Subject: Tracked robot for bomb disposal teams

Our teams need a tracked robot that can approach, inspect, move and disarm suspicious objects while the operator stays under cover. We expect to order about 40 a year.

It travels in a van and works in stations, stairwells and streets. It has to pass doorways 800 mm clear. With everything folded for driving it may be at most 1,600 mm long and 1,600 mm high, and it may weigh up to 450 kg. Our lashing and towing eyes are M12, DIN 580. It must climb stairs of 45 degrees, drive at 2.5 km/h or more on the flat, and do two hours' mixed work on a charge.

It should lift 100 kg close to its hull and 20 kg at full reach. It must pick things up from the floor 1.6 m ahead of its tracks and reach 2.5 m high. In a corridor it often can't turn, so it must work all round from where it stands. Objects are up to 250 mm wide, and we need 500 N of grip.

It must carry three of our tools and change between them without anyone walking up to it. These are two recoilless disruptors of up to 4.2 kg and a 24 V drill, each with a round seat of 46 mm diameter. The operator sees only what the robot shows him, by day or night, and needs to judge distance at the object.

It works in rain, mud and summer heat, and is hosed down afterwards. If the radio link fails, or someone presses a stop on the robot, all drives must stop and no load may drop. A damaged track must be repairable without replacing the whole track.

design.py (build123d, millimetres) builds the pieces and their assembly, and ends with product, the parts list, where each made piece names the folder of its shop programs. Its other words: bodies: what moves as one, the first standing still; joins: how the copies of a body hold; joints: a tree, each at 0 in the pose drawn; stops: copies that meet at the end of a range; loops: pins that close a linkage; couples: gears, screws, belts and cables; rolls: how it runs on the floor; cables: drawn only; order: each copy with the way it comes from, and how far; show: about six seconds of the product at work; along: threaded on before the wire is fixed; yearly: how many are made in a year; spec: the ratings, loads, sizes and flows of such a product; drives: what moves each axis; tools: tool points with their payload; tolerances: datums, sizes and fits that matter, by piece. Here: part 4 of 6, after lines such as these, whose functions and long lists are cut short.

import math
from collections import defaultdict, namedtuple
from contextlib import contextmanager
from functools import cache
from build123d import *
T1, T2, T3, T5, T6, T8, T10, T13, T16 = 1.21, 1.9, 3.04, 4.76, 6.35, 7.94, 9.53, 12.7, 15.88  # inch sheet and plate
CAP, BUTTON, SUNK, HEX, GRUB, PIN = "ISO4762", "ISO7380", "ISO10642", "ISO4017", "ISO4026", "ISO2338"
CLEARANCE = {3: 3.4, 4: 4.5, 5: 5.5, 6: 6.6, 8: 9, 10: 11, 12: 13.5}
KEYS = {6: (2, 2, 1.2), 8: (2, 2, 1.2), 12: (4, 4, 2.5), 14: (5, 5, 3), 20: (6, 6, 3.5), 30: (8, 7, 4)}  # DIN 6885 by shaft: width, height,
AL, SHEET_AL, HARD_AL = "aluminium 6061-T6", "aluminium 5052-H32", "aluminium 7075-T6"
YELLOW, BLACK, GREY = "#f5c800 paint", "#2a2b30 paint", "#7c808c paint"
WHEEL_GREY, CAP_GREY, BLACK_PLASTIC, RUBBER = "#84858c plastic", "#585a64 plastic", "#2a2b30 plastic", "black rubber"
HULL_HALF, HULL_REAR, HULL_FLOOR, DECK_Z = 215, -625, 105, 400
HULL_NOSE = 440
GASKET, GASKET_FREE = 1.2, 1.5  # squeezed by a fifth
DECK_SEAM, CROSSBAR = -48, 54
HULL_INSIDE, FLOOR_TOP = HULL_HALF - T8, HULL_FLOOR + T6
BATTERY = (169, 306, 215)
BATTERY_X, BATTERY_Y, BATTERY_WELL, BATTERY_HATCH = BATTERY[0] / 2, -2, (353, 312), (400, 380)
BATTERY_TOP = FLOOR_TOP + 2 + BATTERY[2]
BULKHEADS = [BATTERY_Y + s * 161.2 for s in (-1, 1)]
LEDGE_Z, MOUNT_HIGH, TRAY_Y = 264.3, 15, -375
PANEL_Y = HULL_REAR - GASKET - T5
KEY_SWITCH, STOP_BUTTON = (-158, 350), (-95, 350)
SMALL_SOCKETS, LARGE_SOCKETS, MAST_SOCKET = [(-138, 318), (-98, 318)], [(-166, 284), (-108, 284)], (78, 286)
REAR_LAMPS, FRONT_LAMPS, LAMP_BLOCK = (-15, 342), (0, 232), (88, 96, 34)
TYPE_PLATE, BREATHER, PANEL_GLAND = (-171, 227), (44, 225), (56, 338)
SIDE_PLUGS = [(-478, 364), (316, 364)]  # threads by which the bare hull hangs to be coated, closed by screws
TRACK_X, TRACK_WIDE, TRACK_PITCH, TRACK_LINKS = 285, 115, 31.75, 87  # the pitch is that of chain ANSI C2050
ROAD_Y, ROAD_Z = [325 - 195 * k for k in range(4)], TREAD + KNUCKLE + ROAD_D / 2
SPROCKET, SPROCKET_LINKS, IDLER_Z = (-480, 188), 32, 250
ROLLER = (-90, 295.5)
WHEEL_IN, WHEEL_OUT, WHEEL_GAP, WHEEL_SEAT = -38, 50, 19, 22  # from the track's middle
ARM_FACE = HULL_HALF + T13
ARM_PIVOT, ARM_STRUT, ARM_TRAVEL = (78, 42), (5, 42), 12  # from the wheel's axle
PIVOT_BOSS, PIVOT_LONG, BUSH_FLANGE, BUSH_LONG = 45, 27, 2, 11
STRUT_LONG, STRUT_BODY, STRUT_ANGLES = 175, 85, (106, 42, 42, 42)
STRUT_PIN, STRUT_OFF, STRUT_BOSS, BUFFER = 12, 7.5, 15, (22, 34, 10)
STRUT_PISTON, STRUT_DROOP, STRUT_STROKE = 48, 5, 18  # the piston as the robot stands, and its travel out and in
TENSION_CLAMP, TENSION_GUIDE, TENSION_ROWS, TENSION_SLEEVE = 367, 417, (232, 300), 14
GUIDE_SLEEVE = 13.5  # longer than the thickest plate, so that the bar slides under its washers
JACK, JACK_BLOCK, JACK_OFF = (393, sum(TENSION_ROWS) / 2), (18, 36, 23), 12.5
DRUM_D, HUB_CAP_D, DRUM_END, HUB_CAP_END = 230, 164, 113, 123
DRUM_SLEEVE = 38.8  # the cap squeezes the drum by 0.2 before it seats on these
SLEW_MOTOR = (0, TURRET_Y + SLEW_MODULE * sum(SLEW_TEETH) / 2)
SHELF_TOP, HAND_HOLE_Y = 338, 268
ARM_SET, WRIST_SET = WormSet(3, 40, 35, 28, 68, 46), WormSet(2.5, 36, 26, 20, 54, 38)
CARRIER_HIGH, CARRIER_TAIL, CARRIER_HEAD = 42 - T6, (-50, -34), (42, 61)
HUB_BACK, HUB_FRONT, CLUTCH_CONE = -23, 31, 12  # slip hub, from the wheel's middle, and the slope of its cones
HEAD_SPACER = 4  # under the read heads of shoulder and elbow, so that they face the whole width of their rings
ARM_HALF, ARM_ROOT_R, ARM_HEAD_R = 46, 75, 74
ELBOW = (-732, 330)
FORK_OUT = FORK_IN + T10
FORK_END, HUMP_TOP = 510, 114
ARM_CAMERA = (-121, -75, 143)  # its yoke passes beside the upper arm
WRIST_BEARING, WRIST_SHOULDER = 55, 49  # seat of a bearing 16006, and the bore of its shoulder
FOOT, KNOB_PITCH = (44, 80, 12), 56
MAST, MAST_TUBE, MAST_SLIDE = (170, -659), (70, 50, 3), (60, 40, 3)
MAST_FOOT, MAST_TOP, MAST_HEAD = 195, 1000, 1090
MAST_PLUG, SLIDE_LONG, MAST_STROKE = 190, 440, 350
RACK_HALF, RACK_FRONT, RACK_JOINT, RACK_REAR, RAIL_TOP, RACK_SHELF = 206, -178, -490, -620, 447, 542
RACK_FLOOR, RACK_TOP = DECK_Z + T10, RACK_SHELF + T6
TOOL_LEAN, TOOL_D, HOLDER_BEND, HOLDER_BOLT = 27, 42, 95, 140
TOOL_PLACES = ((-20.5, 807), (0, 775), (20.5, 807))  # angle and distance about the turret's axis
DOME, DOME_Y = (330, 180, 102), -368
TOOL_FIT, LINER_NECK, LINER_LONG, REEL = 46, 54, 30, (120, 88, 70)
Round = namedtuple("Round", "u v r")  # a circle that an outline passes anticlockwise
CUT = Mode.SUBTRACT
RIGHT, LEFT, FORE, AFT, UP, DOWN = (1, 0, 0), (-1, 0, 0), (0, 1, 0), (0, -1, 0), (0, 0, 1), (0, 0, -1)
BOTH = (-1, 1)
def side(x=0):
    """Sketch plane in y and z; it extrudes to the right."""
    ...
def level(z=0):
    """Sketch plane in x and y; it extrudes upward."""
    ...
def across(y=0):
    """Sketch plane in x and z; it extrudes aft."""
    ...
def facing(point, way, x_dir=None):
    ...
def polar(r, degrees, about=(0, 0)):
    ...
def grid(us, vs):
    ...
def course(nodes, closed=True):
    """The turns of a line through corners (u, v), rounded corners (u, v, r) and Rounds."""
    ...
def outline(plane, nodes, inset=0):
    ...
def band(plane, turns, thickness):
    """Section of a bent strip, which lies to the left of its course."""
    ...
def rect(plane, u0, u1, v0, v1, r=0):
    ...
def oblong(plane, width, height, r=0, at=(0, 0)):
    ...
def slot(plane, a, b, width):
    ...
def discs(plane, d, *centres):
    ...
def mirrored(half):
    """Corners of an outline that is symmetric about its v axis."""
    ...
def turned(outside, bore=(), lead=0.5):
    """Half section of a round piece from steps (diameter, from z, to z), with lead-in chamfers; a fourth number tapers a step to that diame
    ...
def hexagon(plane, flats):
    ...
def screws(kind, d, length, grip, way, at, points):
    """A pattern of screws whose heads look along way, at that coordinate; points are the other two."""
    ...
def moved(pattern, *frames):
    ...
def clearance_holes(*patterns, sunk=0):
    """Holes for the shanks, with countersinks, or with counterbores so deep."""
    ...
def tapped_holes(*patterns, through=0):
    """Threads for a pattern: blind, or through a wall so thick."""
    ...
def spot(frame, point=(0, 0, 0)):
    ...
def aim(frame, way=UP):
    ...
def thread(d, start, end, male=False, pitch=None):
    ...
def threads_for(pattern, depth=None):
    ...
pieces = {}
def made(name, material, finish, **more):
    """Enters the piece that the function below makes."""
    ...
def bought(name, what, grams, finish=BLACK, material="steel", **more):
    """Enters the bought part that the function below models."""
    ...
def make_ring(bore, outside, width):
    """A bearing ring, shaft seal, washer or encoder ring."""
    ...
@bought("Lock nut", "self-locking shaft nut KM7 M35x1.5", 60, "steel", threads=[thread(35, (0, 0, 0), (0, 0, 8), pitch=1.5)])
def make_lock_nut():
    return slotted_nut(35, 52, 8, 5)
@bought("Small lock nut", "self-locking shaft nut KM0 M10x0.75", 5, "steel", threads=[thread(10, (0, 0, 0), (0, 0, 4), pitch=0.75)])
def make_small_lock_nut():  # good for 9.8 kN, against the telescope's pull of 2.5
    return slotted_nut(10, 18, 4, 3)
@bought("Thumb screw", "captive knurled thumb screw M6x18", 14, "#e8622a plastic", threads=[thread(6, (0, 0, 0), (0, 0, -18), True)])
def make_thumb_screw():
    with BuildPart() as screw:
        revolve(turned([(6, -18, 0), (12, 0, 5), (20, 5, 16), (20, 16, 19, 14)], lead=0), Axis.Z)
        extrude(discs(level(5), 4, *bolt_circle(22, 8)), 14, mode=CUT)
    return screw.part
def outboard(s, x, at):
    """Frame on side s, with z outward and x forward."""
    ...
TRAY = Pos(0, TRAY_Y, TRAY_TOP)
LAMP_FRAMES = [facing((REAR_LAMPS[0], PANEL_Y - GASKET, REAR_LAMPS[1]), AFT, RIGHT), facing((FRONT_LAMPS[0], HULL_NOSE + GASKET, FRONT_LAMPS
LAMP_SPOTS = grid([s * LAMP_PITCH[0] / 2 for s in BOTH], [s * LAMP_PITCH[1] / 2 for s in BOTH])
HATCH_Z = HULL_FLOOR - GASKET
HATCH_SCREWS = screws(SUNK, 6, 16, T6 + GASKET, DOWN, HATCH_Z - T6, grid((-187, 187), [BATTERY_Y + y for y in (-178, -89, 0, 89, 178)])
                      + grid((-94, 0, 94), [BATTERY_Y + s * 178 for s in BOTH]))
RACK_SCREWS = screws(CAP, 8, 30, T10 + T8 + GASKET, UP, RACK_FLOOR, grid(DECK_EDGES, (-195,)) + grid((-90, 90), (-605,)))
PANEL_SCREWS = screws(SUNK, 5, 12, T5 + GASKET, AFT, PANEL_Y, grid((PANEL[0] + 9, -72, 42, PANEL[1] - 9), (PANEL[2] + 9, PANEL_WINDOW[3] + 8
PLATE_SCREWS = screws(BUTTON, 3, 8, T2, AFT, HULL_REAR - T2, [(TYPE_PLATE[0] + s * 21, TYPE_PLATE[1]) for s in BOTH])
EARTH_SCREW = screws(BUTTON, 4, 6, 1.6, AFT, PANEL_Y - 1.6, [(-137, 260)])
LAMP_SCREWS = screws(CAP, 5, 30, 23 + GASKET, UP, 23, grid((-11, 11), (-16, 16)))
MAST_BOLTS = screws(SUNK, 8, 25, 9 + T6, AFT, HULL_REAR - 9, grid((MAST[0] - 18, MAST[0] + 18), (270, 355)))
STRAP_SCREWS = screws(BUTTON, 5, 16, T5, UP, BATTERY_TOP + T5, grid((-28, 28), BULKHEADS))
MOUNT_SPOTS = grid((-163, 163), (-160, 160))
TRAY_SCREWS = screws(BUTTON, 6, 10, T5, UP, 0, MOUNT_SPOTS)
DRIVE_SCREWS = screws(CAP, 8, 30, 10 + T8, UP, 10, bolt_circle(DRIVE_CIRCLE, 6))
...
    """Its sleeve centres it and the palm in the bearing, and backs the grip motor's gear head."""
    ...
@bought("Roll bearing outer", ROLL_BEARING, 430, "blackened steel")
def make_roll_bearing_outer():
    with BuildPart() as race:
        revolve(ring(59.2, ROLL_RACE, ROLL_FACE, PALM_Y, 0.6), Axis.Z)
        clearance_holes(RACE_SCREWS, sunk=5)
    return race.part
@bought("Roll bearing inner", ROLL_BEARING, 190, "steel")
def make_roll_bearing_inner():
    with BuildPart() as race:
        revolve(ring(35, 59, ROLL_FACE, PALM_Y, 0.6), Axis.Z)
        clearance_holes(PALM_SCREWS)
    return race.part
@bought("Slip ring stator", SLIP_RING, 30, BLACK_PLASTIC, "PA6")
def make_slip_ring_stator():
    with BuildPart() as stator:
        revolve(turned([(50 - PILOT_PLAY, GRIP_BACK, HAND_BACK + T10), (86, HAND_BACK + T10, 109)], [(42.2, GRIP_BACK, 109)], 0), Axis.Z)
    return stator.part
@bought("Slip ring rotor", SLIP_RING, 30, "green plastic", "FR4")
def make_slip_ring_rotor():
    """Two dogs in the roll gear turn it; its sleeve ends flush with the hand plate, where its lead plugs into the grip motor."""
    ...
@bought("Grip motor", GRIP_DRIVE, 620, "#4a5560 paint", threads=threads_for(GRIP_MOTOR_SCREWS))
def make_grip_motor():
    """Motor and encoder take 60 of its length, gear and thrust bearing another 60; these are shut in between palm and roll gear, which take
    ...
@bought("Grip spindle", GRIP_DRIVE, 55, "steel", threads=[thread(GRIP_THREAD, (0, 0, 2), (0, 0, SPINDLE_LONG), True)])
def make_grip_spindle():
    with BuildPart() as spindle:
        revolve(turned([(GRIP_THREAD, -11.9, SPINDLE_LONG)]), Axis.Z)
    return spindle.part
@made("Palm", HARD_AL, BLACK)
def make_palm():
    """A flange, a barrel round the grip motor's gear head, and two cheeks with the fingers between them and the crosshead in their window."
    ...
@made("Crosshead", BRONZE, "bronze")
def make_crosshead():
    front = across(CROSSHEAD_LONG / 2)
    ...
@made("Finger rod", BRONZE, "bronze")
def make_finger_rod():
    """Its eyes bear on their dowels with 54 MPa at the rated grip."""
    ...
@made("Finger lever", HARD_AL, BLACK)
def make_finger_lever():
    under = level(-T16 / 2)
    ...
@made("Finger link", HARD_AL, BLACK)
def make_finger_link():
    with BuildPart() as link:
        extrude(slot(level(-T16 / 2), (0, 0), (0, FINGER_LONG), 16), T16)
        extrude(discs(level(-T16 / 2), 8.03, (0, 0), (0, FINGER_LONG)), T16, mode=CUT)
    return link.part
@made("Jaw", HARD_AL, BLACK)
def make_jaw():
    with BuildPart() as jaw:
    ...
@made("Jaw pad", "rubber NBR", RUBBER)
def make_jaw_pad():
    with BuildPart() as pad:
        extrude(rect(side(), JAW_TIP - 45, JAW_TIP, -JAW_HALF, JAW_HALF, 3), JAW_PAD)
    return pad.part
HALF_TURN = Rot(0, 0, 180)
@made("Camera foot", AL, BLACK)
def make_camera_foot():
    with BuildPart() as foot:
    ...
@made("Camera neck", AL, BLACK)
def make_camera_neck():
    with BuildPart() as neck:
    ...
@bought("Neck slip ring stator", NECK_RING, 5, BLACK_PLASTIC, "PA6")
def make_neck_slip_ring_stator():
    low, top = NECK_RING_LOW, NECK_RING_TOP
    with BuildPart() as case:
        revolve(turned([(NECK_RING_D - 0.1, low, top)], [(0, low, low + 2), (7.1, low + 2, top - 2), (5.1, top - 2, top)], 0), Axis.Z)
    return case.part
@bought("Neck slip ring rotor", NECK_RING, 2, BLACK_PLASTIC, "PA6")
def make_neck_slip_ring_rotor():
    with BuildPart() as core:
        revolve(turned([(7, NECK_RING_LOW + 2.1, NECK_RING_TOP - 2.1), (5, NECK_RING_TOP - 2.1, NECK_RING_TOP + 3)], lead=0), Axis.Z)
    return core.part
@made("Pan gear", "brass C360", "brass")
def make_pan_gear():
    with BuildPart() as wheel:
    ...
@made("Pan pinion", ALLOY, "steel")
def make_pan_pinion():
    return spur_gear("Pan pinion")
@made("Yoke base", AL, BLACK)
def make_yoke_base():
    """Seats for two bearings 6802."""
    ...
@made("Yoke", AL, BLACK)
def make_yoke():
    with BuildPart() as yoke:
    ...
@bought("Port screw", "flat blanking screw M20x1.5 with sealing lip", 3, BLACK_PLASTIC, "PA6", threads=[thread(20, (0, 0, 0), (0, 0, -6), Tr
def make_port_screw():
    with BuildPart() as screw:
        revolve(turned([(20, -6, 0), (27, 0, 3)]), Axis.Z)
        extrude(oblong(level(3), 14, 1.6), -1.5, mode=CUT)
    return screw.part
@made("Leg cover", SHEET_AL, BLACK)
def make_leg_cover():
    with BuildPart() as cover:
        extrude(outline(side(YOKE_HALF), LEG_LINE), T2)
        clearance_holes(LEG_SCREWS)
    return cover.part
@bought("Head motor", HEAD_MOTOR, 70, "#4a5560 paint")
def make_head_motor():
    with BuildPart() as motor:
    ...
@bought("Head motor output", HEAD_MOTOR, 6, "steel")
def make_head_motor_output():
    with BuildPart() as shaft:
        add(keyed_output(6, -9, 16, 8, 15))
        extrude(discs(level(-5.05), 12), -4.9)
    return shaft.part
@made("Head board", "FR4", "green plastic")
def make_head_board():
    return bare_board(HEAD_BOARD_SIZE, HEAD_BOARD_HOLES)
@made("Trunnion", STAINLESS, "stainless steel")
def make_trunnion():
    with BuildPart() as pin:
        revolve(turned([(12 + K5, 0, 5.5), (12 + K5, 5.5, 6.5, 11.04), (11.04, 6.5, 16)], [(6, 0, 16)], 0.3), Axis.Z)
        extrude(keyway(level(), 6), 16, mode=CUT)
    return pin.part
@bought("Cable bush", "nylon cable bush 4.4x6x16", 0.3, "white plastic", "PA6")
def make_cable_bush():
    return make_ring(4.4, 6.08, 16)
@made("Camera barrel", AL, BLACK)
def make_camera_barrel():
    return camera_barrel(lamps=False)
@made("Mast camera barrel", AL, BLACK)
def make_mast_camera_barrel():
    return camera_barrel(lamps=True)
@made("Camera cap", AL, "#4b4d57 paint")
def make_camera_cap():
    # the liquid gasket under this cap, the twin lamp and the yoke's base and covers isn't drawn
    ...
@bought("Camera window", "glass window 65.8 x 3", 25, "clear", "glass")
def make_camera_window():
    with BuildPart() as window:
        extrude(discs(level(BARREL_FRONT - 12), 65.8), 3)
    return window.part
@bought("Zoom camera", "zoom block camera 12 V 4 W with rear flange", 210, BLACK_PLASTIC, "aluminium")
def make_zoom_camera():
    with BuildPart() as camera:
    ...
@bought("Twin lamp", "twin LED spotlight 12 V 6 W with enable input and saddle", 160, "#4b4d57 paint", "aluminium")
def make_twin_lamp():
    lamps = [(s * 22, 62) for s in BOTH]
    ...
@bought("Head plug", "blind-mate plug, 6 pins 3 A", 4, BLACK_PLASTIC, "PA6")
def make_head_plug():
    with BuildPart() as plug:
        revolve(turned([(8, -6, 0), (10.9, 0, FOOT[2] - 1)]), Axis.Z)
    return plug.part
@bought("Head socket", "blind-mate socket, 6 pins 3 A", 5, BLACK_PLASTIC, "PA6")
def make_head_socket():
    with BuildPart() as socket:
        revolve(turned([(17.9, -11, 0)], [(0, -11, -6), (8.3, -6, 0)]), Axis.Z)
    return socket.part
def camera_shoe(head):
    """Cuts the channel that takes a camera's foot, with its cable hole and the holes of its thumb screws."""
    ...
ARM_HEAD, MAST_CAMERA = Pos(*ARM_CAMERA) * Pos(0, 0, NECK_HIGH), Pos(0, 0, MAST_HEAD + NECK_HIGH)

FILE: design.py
@made("Camera bracket", AL, BLACK)
def make_camera_bracket():
    x, y, top = ARM_CAMERA
    out = x - FOOT[0] / 2 - 6
    with BuildPart() as bracket:
        extrude(rect(level(top), out, -FORK_OUT, y - FOOT[1] / 2, y + FOOT[1] / 2), -24)
        extrude(outline(side(-75), [(y - FOOT[1] / 2, top), (y - FOOT[1] / 2, top - 24), (-45, 88, 8), (26, 88, 4), (26, HUMP_TOP, 8), (y + FOOT[1] / 2, top)]), 75 - FORK_OUT)
        camera_shoe(ARM_HEAD)
        clearance_holes(SHOE_SCREWS)
    return bracket.part


# ---------------------------------------------------------------- camera mast

MAST_FRAME = Pos(*MAST, 0)
PLUG_TOP, HEAD_SEAT, GUIDE_LONG, MAST_PLUG_Z = MAST_FOOT + MAST_PLUG, MAST_TOP + 6, 40, 1036
MAST_SIDE = MAST_TUBE[0] / 2
MAST_SCREWS = screws(CAP, 8, 30, 12.1, LEFT, -MAST_SIDE - 9, [(0, 280), (0, 318), (0, 356)])
SLIDE_SCREWS = {s: screws(SUNK, 4, 10, 3.1, (s, 0, 0), s * MAST_SLIDE[0] / 2, [(0, HEAD_SEAT - 12)]) for s in BOTH}
LIFT_SCREW = screws(CAP, 10, 35, 20, DOWN, PLUG_TOP - 20, [(0, 0)])
CLIP_SCREWS = screws(BUTTON, 4, 8, 5, AFT, -MAST_TUBE[1] / 2 - 5, [(-12, 826), (-12, 846)])
HEAD_CLIP = Pos(7, 12, 190) * Rot(0, 0, 90)
MAST_LEAD_Z = 420
GUIDE_SCREW = screws(BUTTON, 4, 6, 1.6, LEFT, -MAST_SIDE - 1.6, [(0, MAST_TOP - GUIDE_LONG / 2)])
MAST_TIE_Z = 403
MAST_LEAD = [(118, -672, 450), (104, -672, 375), (MAST_SOCKET[0], PANEL_Y - 32, 345), (MAST_SOCKET[0], PANEL_Y - 32, MAST_SOCKET[1] + 40)]


@made("Mast bracket", AL, BLACK)
def make_mast_bracket():
    wall, back = HULL_REAR - MAST[1], MAST_TUBE[1] / 2
    with BuildPart() as bracket:
        extrude(outline(level(250), [(-MAST_SIDE - 9, -back), (-MAST_SIDE, -back), (-MAST_SIDE, back), (MAST_SIDE, back), (MAST_SIDE, wall), (-MAST_SIDE - 9, wall)]), 126)
        clearance_holes(MAST_SCREWS, moved(MAST_BOLTS, MAST_FRAME.inverse()))
    return bracket.part


@made("Mast tube", AL, BLACK)
def make_mast_tube():
    with BuildPart() as tube:
        box_tube(level(MAST_FOOT), MAST_TUBE, MAST_TOP - MAST_FOOT)
        extrude(discs(side(-MAST_SIDE), 10, (0, MAST_LEAD_Z)), MAST_TUBE[2], mode=CUT)
        clearance_holes(MAST_SCREWS)
        tapped_holes(CLIP_SCREWS, GUIDE_SCREW, through=MAST_TUBE[2])
    return tube.part


@made("Mast foot", AL, BLACK)
def make_mast_foot():
    with BuildPart() as plug:
        extrude(oblong(level(MAST_FOOT), *(size - 2 * MAST_TUBE[2] - 0.2 for size in MAST_TUBE[:2])), MAST_PLUG)
        clearance_holes(LIFT_SCREW)
        extrude(discs(level(MAST_FOOT), 23), MAST_PLUG - 20, mode=CUT)
        tapped_holes(MAST_SCREWS, through=25)
    return plug.part


@made("Mast slide", AL, "#3c3d40 anodised aluminium")
def make_mast_slide():
    with BuildPart() as tube:
        box_tube(level(HEAD_SEAT), MAST_SLIDE, -SLIDE_LONG)
        clearance_holes(*SLIDE_SCREWS.values())
    return tube.part


@made("Mast guide", "PA12", BLACK_PLASTIC)
def make_mast_guide():
    """One face is bonded to its tube; the other is rubbed to a sliding fit on the other tube."""
    with BuildPart() as guide:
        extrude(oblong(level(), *(size - 2 * MAST_TUBE[2] - 0.3 for size in MAST_TUBE[:2]), 1), GUIDE_LONG)
        extrude(oblong(level(), *(size + 0.3 for size in MAST_SLIDE[:2])), GUIDE_LONG, mode=CUT)
        extrude(discs(side(), CLEARANCE[4], (0, GUIDE_LONG / 2)), -MAST_SIDE, mode=CUT)
    return guide.part


@made("Mast head", AL, BLACK)
def make_mast_head():
    with BuildPart() as head:
        extrude(oblong(level(HEAD_SEAT), 64, 56), 56)
        extrude(oblong(level(HEAD_SEAT + 56), FOOT[0] + 12, FOOT[1] - 4), MAST_HEAD - HEAD_SEAT - 56)
        extrude(oblong(level(HEAD_SEAT), *(size - 2 * MAST_SLIDE[2] - 0.2 for size in MAST_SLIDE[:2]), 2), -24)
        camera_shoe(MAST_CAMERA)
        extrude(discs(across(), 16, (0, MAST_PLUG_Z)), 28, mode=CUT)
        extrude(discs(level(HEAD_SEAT - 24), 10), 22, mode=CUT)
        tapped_holes(*SLIDE_SCREWS.values(), moved(CLIP_SCREWS, HEAD_CLIP))
    return head.part


MAST_DRIVE = "inline linear actuator 12 V 25 W, 300 N, stroke 350, self-locking, IP66"


@bought("Mast actuator", MAST_DRIVE, 1000, "aluminium", "aluminium", threads=threads_for(LIFT_SCREW))
def make_mast_actuator():
    with BuildPart() as case:
        revolve(turned([(30, PLUG_TOP, 950)], [(0, PLUG_TOP, 560), (16.1, 560, 950)]), Axis.Z)
        tapped_holes(LIFT_SCREW)
    return case.part


@bought("Mast actuator rod", MAST_DRIVE, 250, "chrome", threads=[thread(10, (0, 0, HEAD_SEAT - 24), (0, 0, HEAD_SEAT - 9), True)])
def make_mast_actuator_rod():
    with BuildPart() as rod:
        revolve(turned([(16, 560, HEAD_SEAT - 24), (10, HEAD_SEAT - 24, HEAD_SEAT - 9)]), Axis.Z)
    return rod.part


@bought("Cable tie", "cable tie 4.8 x 290", 2, "#55575e plastic", "PA6")
def make_cable_tie():
    wide, deep, wall = MAST_TUBE
    with BuildPart() as tie:
        extrude(oblong(level(), wide + 2.6, deep + 2.6, wall + 1.3), 4.8)
        extrude(oblong(level(-1.5), 6, 8, 1, (-MAST_SIDE - 3, 8 - deep / 2)), 7.8)
        extrude(oblong(level(), wide, deep, wall), 4.8, mode=CUT)
    return tie.part


@bought("Cable marker", "marker sleeve 11 x 50 for a cable", 3, "#efdcb4 plastic", "PVC")
def make_cable_marker():
    return make_ring(6, 11, 50)


@bought("Cable clip", "cable clamp for 20 mm conduit", 12, BLACK_PLASTIC, "PA6")
def make_cable_clip():
    back = -MAST_TUBE[1] / 2
    with BuildPart() as clip:
        extrude(rect(across(back), -34, -4, 818, 854), 5)
        extrude(discs(level(818), 27, (-34, back - 14)), 14)
        extrude(discs(level(818), 21, (-34, back - 15)), 14, mode=CUT)
        clearance_holes(CLIP_SCREWS)
    return clip.part


# ---------------------------------------------------------------- tool magazine

RAIL_HALF = [(123, RACK_REAR, 10 + T6), (RACK_HALF, -560, 10 + T6), (RACK_HALF, RACK_JOINT)]
RAIL = course(mirrored(RAIL_HALF)[3:] + RAIL_HALF, closed=False)
HOLDER_Z = RACK_TOP + T6 + HOLDER_BEND * math.tan(math.radians(TOOL_LEAN))
HOLDERS = [TURRET * Rot(0, 0, angle) * Pos(0, -distance, HOLDER_Z) for angle, distance in TOOL_PLACES]
HOLDER_FOOT = RACK_TOP + T6 - HOLDER_Z
HOLDER_LINE = course([(HOLDER_BOLT + 16, HOLDER_FOOT), (HOLDER_BEND, HOLDER_FOOT, 10), polar(40, 180 - TOOL_LEAN)], closed=False)
HOLDER_SCREWS = screws(CAP, 6, 12, T6, UP, HOLDER_FOOT, [(-20, HOLDER_BOLT), (20, HOLDER_BOLT)])
TOOL_SEAT = Rot(-TOOL_LEAN, 0, 0)
DOME_SCREWS = screws(BUTTON, 4, 8, 3, UP, 3, grid((-70, 70), (-DOME[1] / 2 - 6, DOME[1] / 2 + 6)))
LINK_BOX = Pos(0, -340, RACK_SHELF)
LINK_BOX_SCREWS = screws(BUTTON, 5, 12, T6, UP, T6, grid((-100, 100), (-65, 20)))
LINER_SCREWS = screws(BUTTON, 4, 10, 4, DOWN, -T6 - 4, grid((-27, 27), (-27, 27)))
REELS = [facing((-70, -471, RACK_SHELF), DOWN, RIGHT), Pos(0, DOME_Y, RACK_TOP), facing((130, -471, RACK_SHELF), DOWN, RIGHT)]
REEL_SCREWS = screws(SUNK, 5, 12, T6, DOWN, -T6, [(-45, 0), (45, 0)])
DRILL_LEAD = (-45, 22)  # where it leaves the hood
RACK_POST, FIRING_X, FIRING_ROWS = -545, -184, (464, 504)
FIRING_LEAD = [(FIRING_X, RACK_POST - T6 - 18, FIRING_ROWS[0]), (FIRING_X, -612, FIRING_ROWS[0]), (-140, -620, 454), (-93, -620, 526), (-85, -570, 526), (-85, -515, 526)]
STRIP_SCREWS = screws(BUTTON, 5, 8, T3, AFT, RACK_REAR - T3, [(-104, 432), (104, 432)])
RACK_COVER_SCREWS = screws(BUTTON, 4, 8, T2, AFT, RACK_POST - T6 - T2, grid((-167, 167), (464, 530)))
POST_INSIDE, RIGHT_LEAD, SLEEVE_WAY = -2 * FIRING_X - RACK_HALF, (140, 490), (-31, 481)
COVER_GROMMETS = RIGHT_LEAD, FIRING_LEAD[-1][::2]
CLAMP_KNOB, CLAMP_PIVOT = (-192, 436), (-222, 436)
CLAMP_KNOBS = {s: screws(CAP, 6, 18, T10, (s, 0, 0), s * (RACK_HALF + T10), [CLAMP_KNOB]) for s in BOTH}
CLAMP_SCREWS = {s: screws(BUTTON, 5, 16, T10, (s, 0, 0), s * (RACK_HALF + T10), [CLAMP_PIVOT]) for s in BOTH}


@made("Rack base", AL, BLACK)
def make_rack_base():
    with BuildPart() as base:
        extrude(outline(level(DECK_Z), mirrored([(124, RACK_REAR - 3, 18), (RACK_HALF + 3, -562, 18), (RACK_HALF + 3, RACK_FRONT + 3, 4)])), T10)
        extrude(rect(level(DECK_Z), -150, 150, -565, -215, 20), T10, mode=CUT)
        clearance_holes(RACK_SCREWS)
    return base.part


@made("Rack rail", SHEET_AL, BLACK)
def make_rack_rail():
    with BuildPart() as rail:
        extrude(band(level(RACK_FLOOR), RAIL, T6), RAIL_TOP - RACK_FLOOR)
        tapped_holes(STRIP_SCREWS, through=T6)
    return rail.part


@made("Rack side", AL, BLACK)
def make_rack_side():
    with BuildPart() as plate:
        extrude(outline(side(-T6 / 2), [(RACK_JOINT, RACK_FLOOR), (RACK_FRONT, RACK_FLOOR), (RACK_FRONT, RAIL_TOP, 3), (-210, RAIL_TOP, 4), (-210, 557, 10), (-290, 652, 10),
                                        (-330, 652, 10), (-435, RACK_SHELF + 14, 4), (-435, RACK_SHELF), (RACK_POST, RACK_SHELF), (RACK_POST, RAIL_TOP), (RACK_JOINT, RAIL_TOP)]), T6)
        tapped_holes(*(moved(pattern[1], Pos(T6 / 2 - RACK_HALF, 0, 0)) for pattern in (CLAMP_KNOBS, CLAMP_SCREWS)), through=T6)
    return plate.part


@made("Line clamp", AL, BLACK)
def make_line_clamp():
    """Its thumb screw pinches a firing line against the rack's side."""
    with BuildPart() as clamp:
        extrude(rect(side(-T10 / 2), CLAMP_PIVOT[0] - 10, RACK_FRONT - 2, RACK_FLOOR + 6, RAIL_TOP, 3), T10)
        clearance_holes(*(moved(pattern[1], Pos(-T10 / 2 - RACK_HALF, 0, 0)) for pattern in (CLAMP_KNOBS, CLAMP_SCREWS)))
    return clamp.part


@made("Rail strip", SHEET_AL, "#4b4d57 paint")
def make_rail_strip():
    """Takes the knocks of the tools, and is changed when it is worn."""
    with BuildPart() as strip:
        extrude(rect(across(RACK_REAR), -116, 116, RACK_FLOOR + 2, RAIL_TOP, 3), T3)
        clearance_holes(STRIP_SCREWS)
    return strip.part


@made("Socket plate", AL, BLACK)
def make_socket_plate():
    with BuildPart() as plate:
        extrude(rect(across(RACK_POST), -RACK_HALF, -POST_INSIDE, RAIL_TOP, RACK_SHELF), T6)
        extrude(discs(across(RACK_POST), 16, *grid([FIRING_X], FIRING_ROWS)), T6, mode=CUT)
        tapped_holes(RACK_COVER_SCREWS, through=T6)
    return plate.part


@made("Rack post", AL, BLACK)
def make_rack_post():
    with BuildPart() as post:
        extrude(rect(across(RACK_POST), POST_INSIDE, RACK_HALF, RAIL_TOP, RACK_SHELF), T6)
        tapped_holes(RACK_COVER_SCREWS, through=T6)
    return post.part


@made("Rack cover", SHEET_AL, BLACK)
def make_rack_cover():
    """Closes the reels' bay; the tools' leads pass through it."""
    back = across(RACK_POST - T6)
    with BuildPart() as cover:
        extrude(rect(back, -172, 172, RAIL_TOP + 6, RACK_SHELF - 3, 3), T2)
        extrude(oblong(back, 50, 36, 12, SLEEVE_WAY), T2, mode=CUT)
        extrude(discs(back, 10, *COVER_GROMMETS), T2, mode=CUT)
        clearance_holes(RACK_COVER_SCREWS)
    return cover.part


@bought("Firing socket", "round socket with plug or cap, 2 pins 10 A, M16, IP67", 30, "stainless steel", threads=panel_thread(16))
def make_firing_socket():
    with BuildPart() as socket:
        revolve(turned([(16, -12, 0), (22, 0, 3), (18, 3, 18)], lead=1), Axis.Z)
    return socket.part


@made("Rack shelf", AL, BLACK)
def make_rack_shelf():
    with BuildPart() as shelf:
        extrude(outline(level(RACK_SHELF), mirrored([(140, -580, 10), (285, -505, 10), (262, -438, 6), (RACK_HALF - T6, -438), (RACK_HALF - T6, -230)])), T6)
        extrude(discs(level(RACK_SHELF), 40, (0, DOME_Y)), T6, mode=CUT)
        clearance_holes(moved(LINK_BOX_SCREWS, LINK_BOX), moved(REEL_SCREWS, *REELS))
        tapped_holes(moved(HOLDER_SCREWS, *HOLDERS), moved(DOME_SCREWS, Pos(0, DOME_Y, RACK_TOP)), through=T6)
    return shelf.part


@made("Tool holder", SHEET_AL, BLACK)
def make_tool_holder():
    with BuildPart() as holder:
        extrude(band(side(-36), HOLDER_LINE, T6), 72)
        extrude(discs(Plane(TOOL_SEAT), LINER_NECK), -T6, mode=CUT)
        tapped_holes(moved(LINER_SCREWS, TOOL_SEAT), through=T6)
        clearance_holes(HOLDER_SCREWS)
    return holder.part


LINER_RING, LINER_RING_Z = (45, 3), -18


@made("Holder liner", "PA12", BLACK_PLASTIC)
def make_holder_liner():
    """Screwed under its holder. Its bore passes a tool's collar, and an O-ring brakes the tool's seat with some 50 N."""
    bore = TOOL_FIT + 0.6
    with BuildPart() as liner:
        extrude(oblong(level(-T6), 66, 66, 6), -4)
        revolve(turned([(58, -LINER_LONG, -T6), (LINER_NECK - 0.4, -T6, 2)]), Axis.Z)
        revolve(turned([(bore + 3, -LINER_LONG, 3 - LINER_LONG, bore), (bore, 3 - LINER_LONG, -1), (bore, -1, 2, bore + 3)], lead=0), Axis.Z, mode=CUT)
        extrude(discs(level(LINER_RING_Z), LINER_RING[0] + 2 * LINER_RING[1]), 2, both=True, mode=CUT)
        clearance_holes(LINER_SCREWS)
    return liner.part


@bought("Lead reel", "spring cable reel with ratchet and slip ring, 4 m of lead, 24 V 10 A, IP66", 650, BLACK_PLASTIC, "PA6", threads=threads_for(REEL_SCREWS))
def make_lead_reel():
    with BuildPart() as reel:
        extrude(oblong(level(), *REEL[:2], 8), REEL[2])
        tapped_holes(REEL_SCREWS)
    return reel.part


@made("Magazine hood", "PA12", "#3a3c46 plastic")
def make_magazine_hood():
    """Domed cover over the reel of the drill's lead."""
    long, wide, high = DOME
    with BuildPart() as hood:
        extrude(oblong(level(), 164, wide + 26, 8), 3)
        for wall, mode in ((0, Mode.ADD), (3, CUT)):
            with BuildPart(mode=mode) as dome:
                extrude(slot(level(), ((wide - long) / 2, 0), ((long - wide) / 2, 0), wide - 2 * wall), high - wall)
                fillet(dome.edges().group_by(Axis.Z)[-1], 70 - wall)
        extrude(discs(across(), 12, DRILL_LEAD), wide, mode=CUT)
        clearance_holes(DOME_SCREWS)
    return hood.part


@bought("Tool controller", "tool output and fibre link unit 24 V with key lock, CAN, IP66", 2400, BLACK, "aluminium", threads=threads_for(LINK_BOX_SCREWS))
def make_tool_controller():
    with BuildPart() as box:
        extrude(oblong(level(), 380, 150, 8), -100)
        tapped_holes(LINK_BOX_SCREWS)
    return box.part


def tool_envelope(tail):
    """Outside of a bought tube tool, which hangs by its cross yoke."""
    with BuildPart() as tool:
        revolve(turned([*tail, (TOOL_FIT, -124, -116), (TOOL_D, -116, -LINER_LONG - 4), (TOOL_D, -LINER_LONG - 4, -LINER_LONG, TOOL_FIT), (TOOL_FIT, -LINER_LONG, 4),
                        (TOOL_D, 4, 212), (52, 212, 268), (34, 268, 282)], lead=1), Axis.Z)
        extrude(outline(level(2), [Round(-50, 0, 14), Round(0, 0, 28), Round(50, 0, 14), Round(0, 0, 28)]), 13)
        for d, z0, z1 in ((20, 15, 36), (14, 36, 66), (36, 66, 104), (32, 104, 208), (34, 208, 222), (24, 222, 228)):
            extrude(discs(level(z0), d, (-47, 0), (47, 0)), z1 - z0)
        for s in BOTH:
            extrude(discs(side(s * 60), 12, (0, 76), (0, 95)), s * 14)
    return tool.part


@bought("Long disruptor", "recoilless disruptor with nozzle, envelope only", 4200, "#e4e5e9 paint", "stainless steel")
def make_long_disruptor():
    return tool_envelope([(22, -200, -180, 34), (34, -180, -134), (40, -134, -124)])


@bought("Short disruptor", "recoilless disruptor, envelope only", 3900, "#e4e5e9 paint", "stainless steel")
def make_short_disruptor():
    return tool_envelope([(32, -136, -124)])


DRILL = "remote drill 24 V 200 W for the gripper"
DRILL_LID_SCREWS = screws(BUTTON, 3, 6, 0, AFT, -40, grid((-27, 27), (82, 158)))
DRILL_FOOT_SCREWS = screws(BUTTON, 6, 10, 0, AFT, 40, grid((-42, 42), [16]))


@bought("Drill body", DRILL, 1700, BLACK_PLASTIC, "PA6", threads=threads_for(DRILL_LID_SCREWS) + threads_for(DRILL_FOOT_SCREWS, 10))
def make_drill_body():
    with BuildPart() as body:
        extrude(oblong(level(74), 82, 80, 10), 92)
        extrude(oblong(across(-28), 90, 100, at=(0, 120)), 1, mode=CUT)  # the lid's seam
        extrude(oblong(across(-28), 80, 90, at=(0, 120)), 1)
        revolve(turned([(TOOL_D, -LINER_LONG, 4 - LINER_LONG, TOOL_FIT), (TOOL_FIT, 4 - LINER_LONG, 2), (56, 2, 34)]), Axis.Z)
        extrude(oblong(level(34), 70, 66, 8), 40)
        extrude(rect(across(50), -52, 52, 5, 150, 8), 10)
        extrude(oblong(across(-40), 36, 24, 3, (0, 146)), 2)
        extrude(discs(side(), 22, (0, 112)), 62)
        tapped_holes(DRILL_LID_SCREWS, DRILL_FOOT_SCREWS)
    return body.part


@bought("Drill gland", DRILL, 15, "stainless steel", "brass")
def make_drill_gland():
    with BuildPart() as gland:
        revolve(turned([(17, 0, 14), (17, 14, 20, 11)]), Axis.Z)
        extrude(hexagon(level(), 18), 5)
    return gland.part


@bought("Drill chuck", DRILL, 100, "stainless steel")
def make_drill_chuck():
    with BuildPart() as chuck:
        revolve(turned([(6, -104, -78), (10, -78, -56, 20), (20, -56, -LINER_LONG)], lead=0), Axis.Z)
    return chuck.part


@bought("Drill knob", DRILL, 10, "#c8404a plastic", "PA6")
def make_drill_knob():
    with BuildPart() as knob:
        extrude(discs(across(-40), 28, (0, 92)), 12)
    return knob.part


# ---------------------------------------------------------------- places, bodies and order of assembly

places, bodies = defaultdict(list), defaultdict(list, hull=[])
steps, joins, joints, couples, loops, stops, drives, wheels = [[]], [], [], [], [], [], [], []
HERE = Location()


def copy_of(piece, place, body):
    places[piece].append(place)
    bodies[body].append(f"{piece}-{len(places[piece])}")
    return bodies[body][-1]


def step(names, way, travel, **how):
    steps[-1].append({"put": names, **({} if {"path", "in_place"} & set(how) else {"from": list(way), "travel": travel}), **how})


def put(piece, at=HERE, body="hull", way=None, travel=80, **how):
    """Fits one copy, or one at each of several places; it comes down its own z unless another way is given."""
    spots = at if isinstance(at, list) else [at]
    names = [copy_of(piece, place, body) for place in spots]
    step(names, way or aim(spots[0]), travel, **how)
    return names if isinstance(at, list) else names[0]


def put_unit(parts, at, way=None, travel=80, **how):
    """Fits the parts of one bought unit, each on its own body and perhaps turned on its own."""
    names = [copy_of(piece, at * (turn[0] if turn else HERE), body) for piece, body, *turn in parts]
    step(names, way or aim(at), travel, **how)
    return names


@contextmanager
def aside(name, way=UP, travel=300, **how):
    """What is put within is built on the bench, and fitted as one."""
    steps.append([])
    yield
    built = steps.pop()
    steps[-1].append({"group": name, "steps": built})
    step(["@" + name], way, travel, **how)


def join(how, *pairs):
    joins.extend([a, b, how] for a, b in pairs)


def hinge(name, on, frame, axis=None, **more):
    joints.append({"name": name, "type": "hinge", "on": on, "moves": name, "at": spot(frame), "axis": list(axis or aim(frame)), **more})


def slide(name, on, frame, axis, ends, **more):
    """ends: the two copies that meet at each end of the travel."""
    joints.append({"name": name, "type": "slide", "on": on, "moves": name, "at": spot(frame), "axis": list(axis), "range": sorted(ends), **more})
    stops.extend({"joint": name, "at": at, "between": list(pair)} for at, pair in ends.items() if pair)


def couple(follows, leader, between, **more):
    couples.append({"follows": follows, "drive": leader, "between": list(between), **more})


def powered(joint, motor, rated, peak, speed, brake=True):
    drives.append({"joint": joint, "by": motor, "rated": rated, "peak": peak, "speed": speed, "brake": brake})

def fasten(pattern, frame=HERE, body="hull", reach=0, finish="stainless steel"):
    """Every screw and nut is set with thread locker, which also seals the holes that run through a wall."""
    kind, d, length, _, spots = moved(pattern, *(frame if isinstance(frame, list) else [frame]))
    piece = {CAP: "Cap screw", BUTTON: "Button screw", SUNK: "Countersunk screw", HEX: "Hexagon screw", GRUB: "Set screw"}[kind] + f" M{d}x{length}"
    pieces[piece] = {"bought": f"{kind} M{d}x{length}", "finish": finish}
    return put(piece, spots, body, travel=length + 2 + reach)


def into_hull(at):
    """Small parts come down through a hatch, those in the hull's nose through the hand holes of the motor shelf."""
    (x, y, _), off = spot(at), [far * c for far, c in zip((82, 30, 0), aim(at))]
    return [off, [0, HAND_HOLE_Y - y, 0] if y > BULKHEADS[1] else [-x / 4, math.copysign(CROSSBAR, y - DECK_SEAM) * (abs(y - DECK_SEAM) < CROSSBAR / 2 + 12), 0], [0, 0, 320]]


def nuts(d, spots, body="hull"):
    pieces[f"Nut M{d}"] = {"bought": f"ISO4032 M{d}"}
    return put(f"Nut M{d}", spots, body, **({"path": into_hull(spots[0])} if body == "hull" else {"travel": 20}))


def stud_nut(outside):
    """Washer and nut on a stud that passes through the hull's side."""
    at = outside * lift(-T8) * FLIP
    pieces["Washer 13x24x2.5"] = {"bought": "ISO7089 M12"}
    put("Washer 13x24x2.5", at, path=into_hull(at))
    nuts(12, [at * lift(2.5)])


def ring_part(kind, sizes, at, body, way=None, travel=80):
    """A bought shaft seal, shim, washer or encoder ring: bore, outside and width."""
    piece = kind + " " + "x".join(f"{size:g}" for size in sizes)
    material, finish, density = ("rubber NBR", RUBBER, 2) if kind == "Shaft seal" else ("steel", "steel", 7.8)
    pieces[piece] = {"bought": piece.lower(), "material": material, "finish": finish, "grams": round(density * math.pi * (sizes[1] ** 2 - sizes[0] ** 2) * sizes[2] / 4000, 1)}
    return put(piece, at, body, way, travel)


def dowel(d, middle, body, length=32, way=None):
    pieces[f"Dowel {d}x{length}"] = {"bought": f"{PIN} {d}x{length}"}
    return put(f"Dowel {d}x{length}", middle * lift(-length / 2), body, way, 40)


def press_dowels(pattern, frame, body, holder):
    _, d, length, _, spots = moved(pattern, frame)
    pieces[f"Dowel {d}x{length}"] = {"bought": f"{PIN} {d}x{length}", "finish": "blackened steel"}
    join("press", *((pin, holder) for pin in put(f"Dowel {d}x{length}", [at * lift(-length) for at in spots], body, travel=length + 2)))


def o_ring(bore, cord, at, body, way=None):
    pieces[f"O-ring {bore}x{cord}"] = {"bought": f"ORING {bore}x{cord}"}
    return put(f"O-ring {bore}x{cord}", at, body, way, 20)


# Bearings: kind, bore, diameter between the rings, outside, width, grams
BEARINGS = {"6004": ("BEARING", 20, 27, 42, 12, 69), "6801": ("BEARING", 12, 14.9, 21, 5, 6), "6802": ("BEARING", 15, 17.9, 24, 5, 7),
            "30202": ("taper roller bearing", 15, 24, 35, 11.75, 55), "32004": ("taper roller bearing", 20, 30, 42, 15, 100),
            "32007": ("taper roller bearing", 35, 53, 62, 18, 220), "32008": ("taper roller bearing", 40, 54, 68, 19, 270),
            "7001": ("angular contact bearing", 12, 18, 28, 8, 22), "16006": ("sealed C3 deep groove ball bearing", 30, 40, WRIST_BEARING, 9, 85)}


def rings_of(number):
    """Lists a bearing's inner and outer ring."""
    kind, bore, _, outside, width, grams = BEARINGS[number]
    rings = [f"Bearing {number} {race}" for race in ("inner", "outer")]
    for ring in rings:
        pieces[ring] = ({"bought": f"BEARING {number}"} if kind == "BEARING" else
                        {"bought": f"{kind} {number}, {bore}x{outside}x{width}", "material": "steel", "finish": "steel", "grams": grams / 2})
    return rings


def bearing(number, at, inner, outer, way=None, travel=80):
    """Fits a bearing whose rings belong to these two bodies."""
    return put_unit(list(zip(rings_of(number), (inner, outer))), at, way, travel)


def make_race(number, inner):
    _, bore, between, outside, width, _ = BEARINGS[number]
    return make_ring(bore, between, width) if inner else make_ring(between + 0.2, outside, width)


def seat(races, shaft, housing):
    # fits k5 and N7, which may come out line to line; shoulders and the opposed bearing hold each ring
    for inner, outer in races:
        join("press", (inner, shaft), (outer, housing))


def lift(z):
    return Pos(0, 0, z)


FLIP = Rot(180, 0, 0)
HANDS = {-1: "left", 1: "right"}


def fit_hull():
    belly = put("Belly")
    sides = [put("Hull side", Pos(s * (HULL_HALF - T8 / 2) - T8 / 2, 0, 0), way=(s, 0, 0)) for s in BOTH]
    for at, plate in zip(LASHING_POINTS, 2 * sides):
        block = put("Lashing block", at, path=[[100 * c for c in aim(at, DOWN)], [0, 0, 250]])
        join("weld", (block, belly), (block, plate))
    walls = put("Bulkhead", [Pos(0, y, 0) for y in BULKHEADS], travel=300)
    shelf = put("Motor shelf", path=[[0, -15, 0], [0, 0, 80]])
    ledges = put("Tray ledge", [Pos(0, TRAY_Y, LEDGE_Z) * turn for turn in (HALF_TURN, HERE)], travel=150)
    frame = put("Top frame")
    join("weld", *((plate, other) for plate in sides for other in (belly, *walls, shelf, frame)), *zip(sides, ledges), (frame, belly))
    for at in LASHING_POINTS:
        fasten(LASHING_PLUG, at, finish=YELLOW)


def fit_wheel(name, piece, cap, hub, axle, carrier):
    with aside(name, aim(hub), 120):
        wheel = put(piece, hub, name)
        races = [bearing("6004", hub * lift(-AXLE_END), carrier, name, aim(hub, DOWN))]
        put("Wheel spacer", hub, carrier)
        races.append(bearing("6004", hub * lift(WHEEL_SEAT), carrier, name))
    ring_part("Washer", (8.4, 24, 2), hub * lift(AXLE_END), carrier)
    fasten(AXLE_SCREW, hub, carrier)
    with aside(name + " cap", aim(hub), 30):
        join("press", (put(cap, hub * lift(WHEEL_OUT - 6), name), wheel))
        o_ring({"Wheel cap": 88, "Roller cap": 46}[cap], CAP_CORD, hub * lift(WHEEL_OUT - 6 + CAP_THICK / 2), name)
    seat(races, axle, wheel)
    hinge(name, carrier, hub, LEFT)
    return wheel


def arm_droop(k):
    """The angle by which a swing arm sinks until its strut is at full length."""
    head, foot = math.dist(PIVOTS[k], STRUT_HEADS[k]), math.dist(PIVOTS[k], STRUT_FEET[k])
    standing, hanging = (math.acos((head ** 2 + foot ** 2 - long ** 2) / (2 * head * foot)) for long in (STRUT_LONG, STRUT_LONG + STRUT_DROOP))
    return math.floor(100 * math.degrees(hanging - standing)) / 100


def fit_swing_arm(s, k):
    name, out = f"{HANDS[s]} swing arm {k + 1}", (s, 0, 0)
    pivot, hub = outboard(s, HULL_HALF, PIVOTS[k]), outboard(s, TRACK_X, (ROAD_Y[k], ROAD_Z))
    foot, stop = outboard(s, ARM_FACE, STRUT_FEET[k]), outboard(s, HULL_HALF, BUMP_STOPS[k])
    with aside(name + " stop", out, 60):
        put("Stop post", stop)
        buffer = put("Bump stop", stop, way=(-s, 0, 0))
    stud_nut(stop)
    with aside(name, out, 60):
        arm = put("Swing arm", Pos(s * (ARM_FACE - T10 / 2), ROAD_Y[k], ROAD_Z), name)
        axle = put("Stub axle", hub, name)
        boss = put("Pivot boss", pivot, name)
        join("weld", (axle, arm), (boss, arm), (put("Strut pin", foot, name), arm))
        for at in (lift(BUSH_FLANGE) * FLIP, lift(PIVOT_LONG - BUSH_FLANGE)):
            join("press", (put("Pivot bush", pivot * at, name), boss))
        put("Pivot pin", pivot)
    stud_nut(pivot)
    strut = facing((s * ARM_FACE, *STRUT_HEADS[k]), out, (0, *polar(-1, STRUT_ANGLES[k])))
    tube, rod = f"{HANDS[s]} strut {k + 1}", f"{HANDS[s]} strut rod {k + 1}"
    put("Strut post", strut)
    stud_nut(strut * lift(-T13))
    parts = put_unit([("Strut body", tube), ("Strut rod", rod)], strut)
    for eye, body in ((strut, "hull"), (foot, name)):
        ring_part("Washer", (5.3, 15, 1.2), eye * lift(EYE_TO), body, travel=20)
        fasten(STRUT_SCREW, eye, body)
    hinge(name, "hull", pivot, LEFT, range=[-arm_droop(k), ARM_TRAVEL], holds_by=parts)
    stops.append({"joint": name, "at": ARM_TRAVEL, "between": [arm, buffer]})
    hinge(tube, "hull", strut, LEFT, range=[-10, 10])
    slide(rod, tube, strut, aim(strut, LEFT), {-STRUT_DROOP: parts, STRUT_STROKE: None})
    loops.append({"between": [rod, name], "at": spot(strut, (STRUT_LONG, 0, STRUT_OFF)), "axis": list(RIGHT)})
    return hub, axle, name


def fit_track_drive(s):
    name, case = f"{HANDS[s]} track", outboard(s, HULL_HALF, SPROCKET)
    shaft_at = facing(spot(case), (s, 0, 0), (0, TRACK_PINS[0][0] - SPROCKET[0], TRACK_PINS[0][1] - SPROCKET[1]))
    motor = put_unit([("Track motor", "hull"), ("Track motor output", name, case.inverse() * shaft_at)], case, path=[[-s * 66, 0, 0], [0, 0, 320]])
    with aside(name + " cartridge", (s, 0, 0), 120):
        housing = put("Sprocket housing", case)
        races = [bearing("32007", case * lift(29), name, "hull")]
        join("press", (ring_part("Shaft seal", (45, 62, 7), case * lift(48), "hull"), housing))
        shaft = put("Sprocket shaft", shaft_at, name, travel=150)  # a tube through the empty seat backs the cone
        races.append(bearing("32007", case * lift(3), name, "hull", (-s, 0, 0), 100))
        put("Lock nut", shaft_at * lift(-5), name, (-s, 0, 0), 90)
        key(30, 56, shaft_at * lift(-42), name, shaft)
    seat(races, shaft, housing)
    fasten(DRIVE_SCREWS, case, reach=80)
    sprocket = put("Sprocket", shaft_at, name, path=[[s * 14, 0, 0], [0, -40, 15], [s * 100, 0, 0]])
    put("Sprocket drum", shaft_at, name)
    ring_part("Spacer sleeve", (8.4, 12, DRUM_SLEEVE), [shaft_at * Pos(*at, DRUM_END - DRUM_SLEEVE) for at in HUB_CIRCLE], name)
    put("Sprocket cap", shaft_at, name)
    fasten(HUB_SCREWS, shaft_at, name)
    hinge(name, "hull", case, LEFT)
    powered(name, motor, 125, 300, 295)  # a flight of stairs at 45 degrees asks 240 N m for some ten seconds
    return sprocket


def key(d, length, at, body, shaft, **how):
    piece = f"Key {KEYS[d][0]}x{KEYS[d][1]}x{length}"
    pieces[piece] = {"bought": "parallel key DIN 6885 A " + piece[4:], "material": "steel", "finish": "steel"}
    join("press", (put(piece, at, body, aim(at, RIGHT), 10, **how), shaft))


def fit_tensioner(s, hub):
    out, jack = (s, 0, 0), outboard(s, HULL_HALF, JACK)
    put("Jack block", jack)
    fasten(JACK_SCREWS, jack)
    with aside(HANDS[s] + " tensioner", out, 60):
        bar = put("Tension bar", Pos(s * (HULL_HALF + T13 / 2), 0, 0))
        axle = put("Stub axle", hub)
        join("weld", (axle, bar))
    put("Nut plate", Pos(s * (HULL_INSIDE - T10 / 2), 0, 0), path=[[-s * 60, 0, 0], [0, HAND_HOLE_Y + 12 - JACK[0], 0], [0, 0, 320]])
    ring_part("Spacer sleeve", (10.2, TENSION_SLEEVE, GUIDE_SLEEVE), [outboard(s, HULL_HALF, (TENSION_GUIDE, z)) for z in TENSION_ROWS], "hull")
    for y, high in ((TENSION_GUIDE, GUIDE_SLEEVE), (TENSION_CLAMP, T13)):
        ring_part("Washer", (10.5, 25, 3), [outboard(s, HULL_HALF + high, (y, z)) for z in TENSION_ROWS], "hull")
        fasten(screws(CAP, 10, 35, 3 + high + T8, out, s * (HULL_HALF + high + 3), grid([y], TENSION_ROWS)))
    fasten(screws(HEX, 10, 60, 0, AFT, TENSION_CROTCH - 60, [(s * (HULL_HALF + JACK_OFF), JACK[1])]))
    return axle


def fit_running_gear(s):
    hand = HANDS[s]
    idler_hub, roller_hub = outboard(s, TRACK_X, (IDLER_Y, IDLER_Z)), outboard(s, TRACK_X, ROLLER)
    fasten(SIDE_PLUG_SCREW, [outboard(s, HULL_HALF, at) for at in SIDE_PLUGS])
    idler_axle = fit_tensioner(s, idler_hub)
    roller_axle = put("Roller axle", roller_hub)
    stud_nut(outboard(s, HULL_HALF, ROLLER))
    arms = [fit_swing_arm(s, k) for k in range(len(ROAD_Y))]
    for k, (hub, axle, carrier) in enumerate(arms):
        name = f"{hand} road wheel {k + 1}"
        fit_wheel(name, "Road wheel", "Wheel cap", hub, axle, carrier)
    sprocket = fit_track_drive(s)
    idler = fit_wheel(hand + " idler", "Idler", "Wheel cap", idler_hub, idler_axle, "hull")
    fit_wheel(hand + " roller", "Support roller", "Roller cap", roller_hub, roller_axle, "hull")
    links = []
    with aside(hand + " track band", in_place="wound"):  # built flat on the bench, laid round the wheels and closed at one link
        chain = put("Track chain", Pos(s * TRACK_X, 0, 0))
        for (y, z), (next_y, next_z) in zip(TRACK_PINS, TRACK_PINS[1:] + TRACK_PINS[:1]):
            links.append(put("Track link", facing((s * TRACK_X, y, z), (0, next_z - z, y - next_y), (0, next_y - y, next_z - z)), travel=40))
        for way in (LEFT, RIGHT):
            sleeves = put("Hinge sleeve", [facing((s * TRACK_X, *pin), way, FORE) for pin in TRACK_PINS], travel=60)
            join("press", *zip(sleeves, links), *((sleeve, chain) for sleeve in sleeves))
    wheels.extend([f"{hand} road wheel {k + 1}", *links] for k in range(len(ROAD_Y)))
    couple(hand + " idler", hand + " track", (idler, sprocket), belt=chain)


def fit_board(piece, frame, holes, body="hull"):
    put("Board post", [frame * Pos(*hole) for hole in holes], body, travel=20)
    put(piece, frame * lift(BOARD_POST), body, travel=30)
    fasten(screws(BUTTON, 3, 6, BOARD_THICK, UP, BOARD_POST + BOARD_THICK, holes), frame, body)


def on_panel(at, x_dir=RIGHT):
    return facing((at[0], PANEL_Y, at[1]), AFT, x_dir)


def fit_hull_electrics():
    put("Mast bracket", MAST_FRAME, way=AFT)
    fasten(MAST_BOLTS)
    nuts(8, [bolt * lift(-MAST_BOLTS.grip) * FLIP for bolt in MAST_BOLTS.places])
    put("Rubber mount", [TRAY * Pos(x, y, -T5 - MOUNT_HIGH) for x, y in MOUNT_SPOTS], travel=30)
    with aside("electronics", UP, 150):
        put("Electronics tray", TRAY)
        for piece, (at, size) in TRAY_UNITS.items():
            put(piece, TRAY * Pos(*at))
            fasten(foot_screws(size), TRAY * Pos(*at))
        for piece, (at, size) in TRAY_BOARDS.items():
            fit_board(piece, TRAY * Pos(*at), board_holes(size))
    fasten(TRAY_SCREWS, TRAY)
    put("Panel gasket", way=AFT)
    with aside("switch panel", AFT, 60):
        join("press", (put("Switch panel", way=AFT), put("Grommet", on_panel(REAR_LAMPS) * lift(-T5) * FLIP)))
    fasten(PANEL_SCREWS)
    ring_part("Washer", (4.3, 12, EARTH_SCREW.grip), EARTH_SCREW.places[0] * lift(-EARTH_SCREW.grip), "hull", travel=20)
    fasten(EARTH_SCREW)
    put("Small socket", [on_panel(at) for at in SMALL_SOCKETS])
    put("Large socket", [on_panel(at) for at in LARGE_SOCKETS])
    put_unit([("Key switch", "hull"), ("Pilot lens", "hull")], on_panel(KEY_SWITCH))
    put("Stop button", on_panel(STOP_BUTTON))
    put("Cable gland", on_panel(PANEL_GLAND))
    put("Breather", facing((BREATHER[0], HULL_REAR, BREATHER[1]), AFT))
    put("Type plate", way=AFT)
    fasten(PLATE_SCREWS)
    join("press", (put("Grommet", LAMP_FRAMES[1] * lift(-GASKET - T6) * FLIP, path=[[0, SLEW_MOTOR[1] - HULL_NOSE, 0], [0, 0, 220]]), "Belly-1"))
    for frame in LAMP_FRAMES:
        put("Lamp gasket", frame)
        block = put("Lamp block", frame)
        fasten(LAMP_SCREWS, frame)
        lamps = put("Driving lamp", [frame * Pos(*at, LAMP_BLOCK[2]) for at in LAMP_SPOTS])
        join("press", *((part, block) for part in (*lamps, put("Driving camera", frame * lift(LAMP_BLOCK[2])))))
    for k, (s, y) in enumerate(zip(BOTH, BULKHEADS)):
        pads = put("Battery pad", [facing((x, y - s * T10 / 2, BATTERY_TOP - 22), (0, -s, 0), RIGHT) for x in (-BATTERY_X, BATTERY_X)], travel=20)
        join("glue", *((pad, f"Bulkhead-{k + 1}") for pad in pads))
    put("Battery strap", path=[[0, 0, 35], [0, -270, 0], [0, 0, 100]])
    fasten(STRAP_SCREWS)
    for s in BOTH:
        put("Battery", Pos(s * BATTERY_X, BATTERY_Y, BATTERY_TOP - BATTERY[2]), way=DOWN, travel=250)
    put("Hatch gasket", way=DOWN)
    with aside("battery hatch", DOWN, 60):
        hatch = put("Battery hatch")
        cradle = put("Battery cradle")
        join("weld", (cradle, hatch))
        for s in BOTH:
            join("glue", (put("Battery pad", facing((s * CRADLE_IN, BATTERY_Y, HATCH_Z + 40), (-s, 0, 0), FORE), travel=20), cradle))
        join("glue", *((strip, hatch) for strip in put("Battery cushion", [Pos(0, BATTERY_Y + s * 110, HATCH_Z) for s in BOTH])))
    fasten(HATCH_SCREWS)


def fix_carrier(footing, at, body, wall):
    press_dowels(footing.dowels, at, body, wall)
    fasten(footing.screws, at, body)


def fit_carrier(name, piece, drive, frame, body, footing, wall):
    """Fixes a worm's carrier, with the far bearing in it, and the encoder's head to their wall."""
    with aside(name + " carrier", aim(frame * drive.wheel), 120):
        carrier = put(piece, frame * drive.worm, body)
        race = bearing("30202", frame * drive.worm * lift(CARRIER_TAIL[1] - 11.75), name, body, travel=120)
    fix_carrier(footing, frame * drive.worm, body, wall)
    ring_part("Spacer sleeve", (3.2, 6, HEAD_SPACER), [frame * drive.head * Pos(*at, -HEAD_SPACER) for at in HEAD_HOLES], body, travel=20)
    put("Encoder head", frame * drive.head, body)
    fasten(ARM_HEAD_SCREWS, frame * drive.head, body)
    return carrier, race


def screw_in(gears, at):
    """The worm that was put last is screwed in along its wheel's teeth."""
    steps[-1][-1].update(lead=round(math.pi * gears.module, 4), at=spot(at))


def fit_worm(name, at, body, carrier, far_race):
    """The near cone is pressed on at the bench. The far one can't pass the wheel, so the worm slides into it, with retaining compound."""
    (inner, outer), (far_cone, far_cup), near = rings_of("32004"), far_race, at * lift(CARRIER_HEAD[0])
    with aside(name + " and cone", aim(at), 140):
        worm = put("Arm worm", at, name)
        join("press", (put(inner, near, name), worm))
    screw_in(ARM_SET, at)
    join("glue", (far_cone, worm))
    join("press", (far_cup, carrier), (put(outer, near, body), carrier))  # the shim that sets the bearings under the motor's spigot isn't drawn
    key(14, 20, at * lift(73), name, worm)
    motor = put_unit([("Arm motor", body), ("Arm motor output", name)], at)
    fasten(MOTOR_SCREWS, at, body)
    hinge(name, body, at)
    return worm, motor


def fit_worm_wheel(size, piece, at, shaft_at, body, ring_z, ring_bore):
    with aside(f"{body} slip hub {len(places[piece]) + 1}", aim(at), 100):
        hub = put(piece, facing(spot(at), aim(at), aim(shaft_at, RIGHT)), body)
        join("glue", (ring_part("Encoder ring", (ring_bore, ring_bore + 6, 6), at * lift(ring_z), body, aim(at, DOWN)), hub))
    wheel = put(size + " worm wheel", at, body)
    put(size + " slip nut", at, body)
    return wheel


def fit_upper_arm():
    elbow_at, elbows = UPPER_ARM * ELBOW_DRIVE.wheel, {s: UPPER_ARM * outboard(s, 0, ELBOW) for s in BOTH}
    left = put("Left arm plate", UPPER_ARM, "shoulder")
    carrier = fit_carrier("elbow worm", "Elbow worm carrier", ELBOW_DRIVE, UPPER_ARM, "shoulder", ELBOW_FOOTINGS[-1], left)
    housings, races = {}, {}
    for s in BOTH:
        with aside(HANDS[s] + " elbow bearing", (s, 0, 0), 60):
            housings[s] = put("Elbow housing", elbows[s], "shoulder")
            races[s] = bearing("32008", elbows[s] * lift(ARM_HALF - 19), "elbow", "shoulder", (-s, 0, 0))
            join("press", (ring_part("Shaft seal", (48, 58, 3), elbows[s] * lift(ARM_HALF + 0.4), "shoulder"), housings[s]))
        fasten(ELBOW_SCREWS, elbows[s], "shoulder")
        if s < 0:
            shaft = put("Elbow shaft", ELBOW_AXIS, "elbow", travel=130)
            wheel = fit_worm_wheel("Arm", "Elbow slip hub", elbow_at, ELBOW_AXIS, "elbow", HUB_BACK, 100)
            worm, motor = fit_worm("elbow worm", UPPER_ARM * ELBOW_DRIVE.worm, "shoulder", *carrier)
            with aside("arm rim", RIGHT, 120):
                rims = {name: put(f"Arm {name} rim", UPPER_ARM, "shoulder", RIGHT, 120) for name in ARM_RIMS}
                join("weld", (rims["root"], rims["top"]), (rims["top"], rims["back"]), (rims["back"], rims["root"]))
                for dowels in SEAM_DOWELS.values():
                    for name, rim in rims.items():
                        press_dowels(dowels[name], UPPER_ARM, "shoulder", rim)
            fasten(ARM_SCREWS[-1], UPPER_ARM, "shoulder")
            put("Arm hub", UPPER_ARM * outboard(1, 0, (0, 0)), "shoulder", travel=100)
            right = put("Right arm plate", UPPER_ARM, "shoulder", RIGHT)
            fix_carrier(ELBOW_FOOTINGS[1], UPPER_ARM * ELBOW_DRIVE.worm, "shoulder", right)
            fasten(ARM_SCREWS[1], UPPER_ARM, "shoulder")
    for s in BOTH:
        seat([races[s]], shaft, housings[s])
    for piece, at in (("Tool socket", ARM_SOCKET), ("Port screw", ARM_PORT), ("Conduit elbow", ARM_INLET), ("Angled plug", ARM_OUTLET)):
        put(piece, UPPER_ARM * at, "shoulder")
    hinge("elbow", "shoulder", FOREARM, RIGHT, range=[0, 220])
    couple("elbow worm", "elbow", (worm, wheel), ratio=-ARM_SET.teeth)
    powered("elbow", motor, 520, 800, 10)


def fit_cheek(s):
    hand, out, drive = HANDS[s], (s, 0, 0), SHOULDER_DRIVES[s]
    axis, wheel_at = UPPER_ARM * outboard(s, 0, (0, 0)), TURRET * drive.wheel
    stub = put("Shoulder stub", axis, "shoulder")
    fasten(STUB_SCREWS, axis, "shoulder")
    with aside(hand + " cheek", out, 140):
        plate = put(f"{hand.title()} cheek plate", TURRET, "turret")
        join("weld", (put(f"{hand.title()} cheek rim", TURRET, "turret", out), plate))
        housing = put("Shoulder housing", axis, "turret", (-s, 0, 0))
        fasten(BOSS_SCREWS, axis, "turret")
        join("press", (ring_part("Shaft seal", (50, 68, 8), axis * lift(59), "turret", (-s, 0, 0)), housing))
        carrier = fit_carrier(hand + " shoulder worm", "Worm carrier", drive, TURRET, "turret", CHEEK_FOOTINGS[s], plate)
    if s < 0:
        put("Turret wall", TURRET, "turret", RIGHT)
    fasten(WALL_SCREWS[s], TURRET, "turret")
    seat([bearing("32008", axis * lift(70), "shoulder", "turret", travel=130)], stub, housing)
    put("Shoulder spacer", axis, "shoulder", travel=100)
    wheel = fit_worm_wheel("Arm", "Arm slip hub", wheel_at, axis, "shoulder", HUB_BACK, 100)
    put("Lock nut", wheel_at * lift(HUB_FRONT), "shoulder")  # drawn up to set the bearings once both cheeks stand on the floor
    worm, motor = fit_worm(hand + " shoulder worm", TURRET * drive.worm, "turret", *carrier)
    couple(hand + " shoulder worm", "shoulder", (worm, wheel), ratio=ARM_SET.teeth)
    return motor
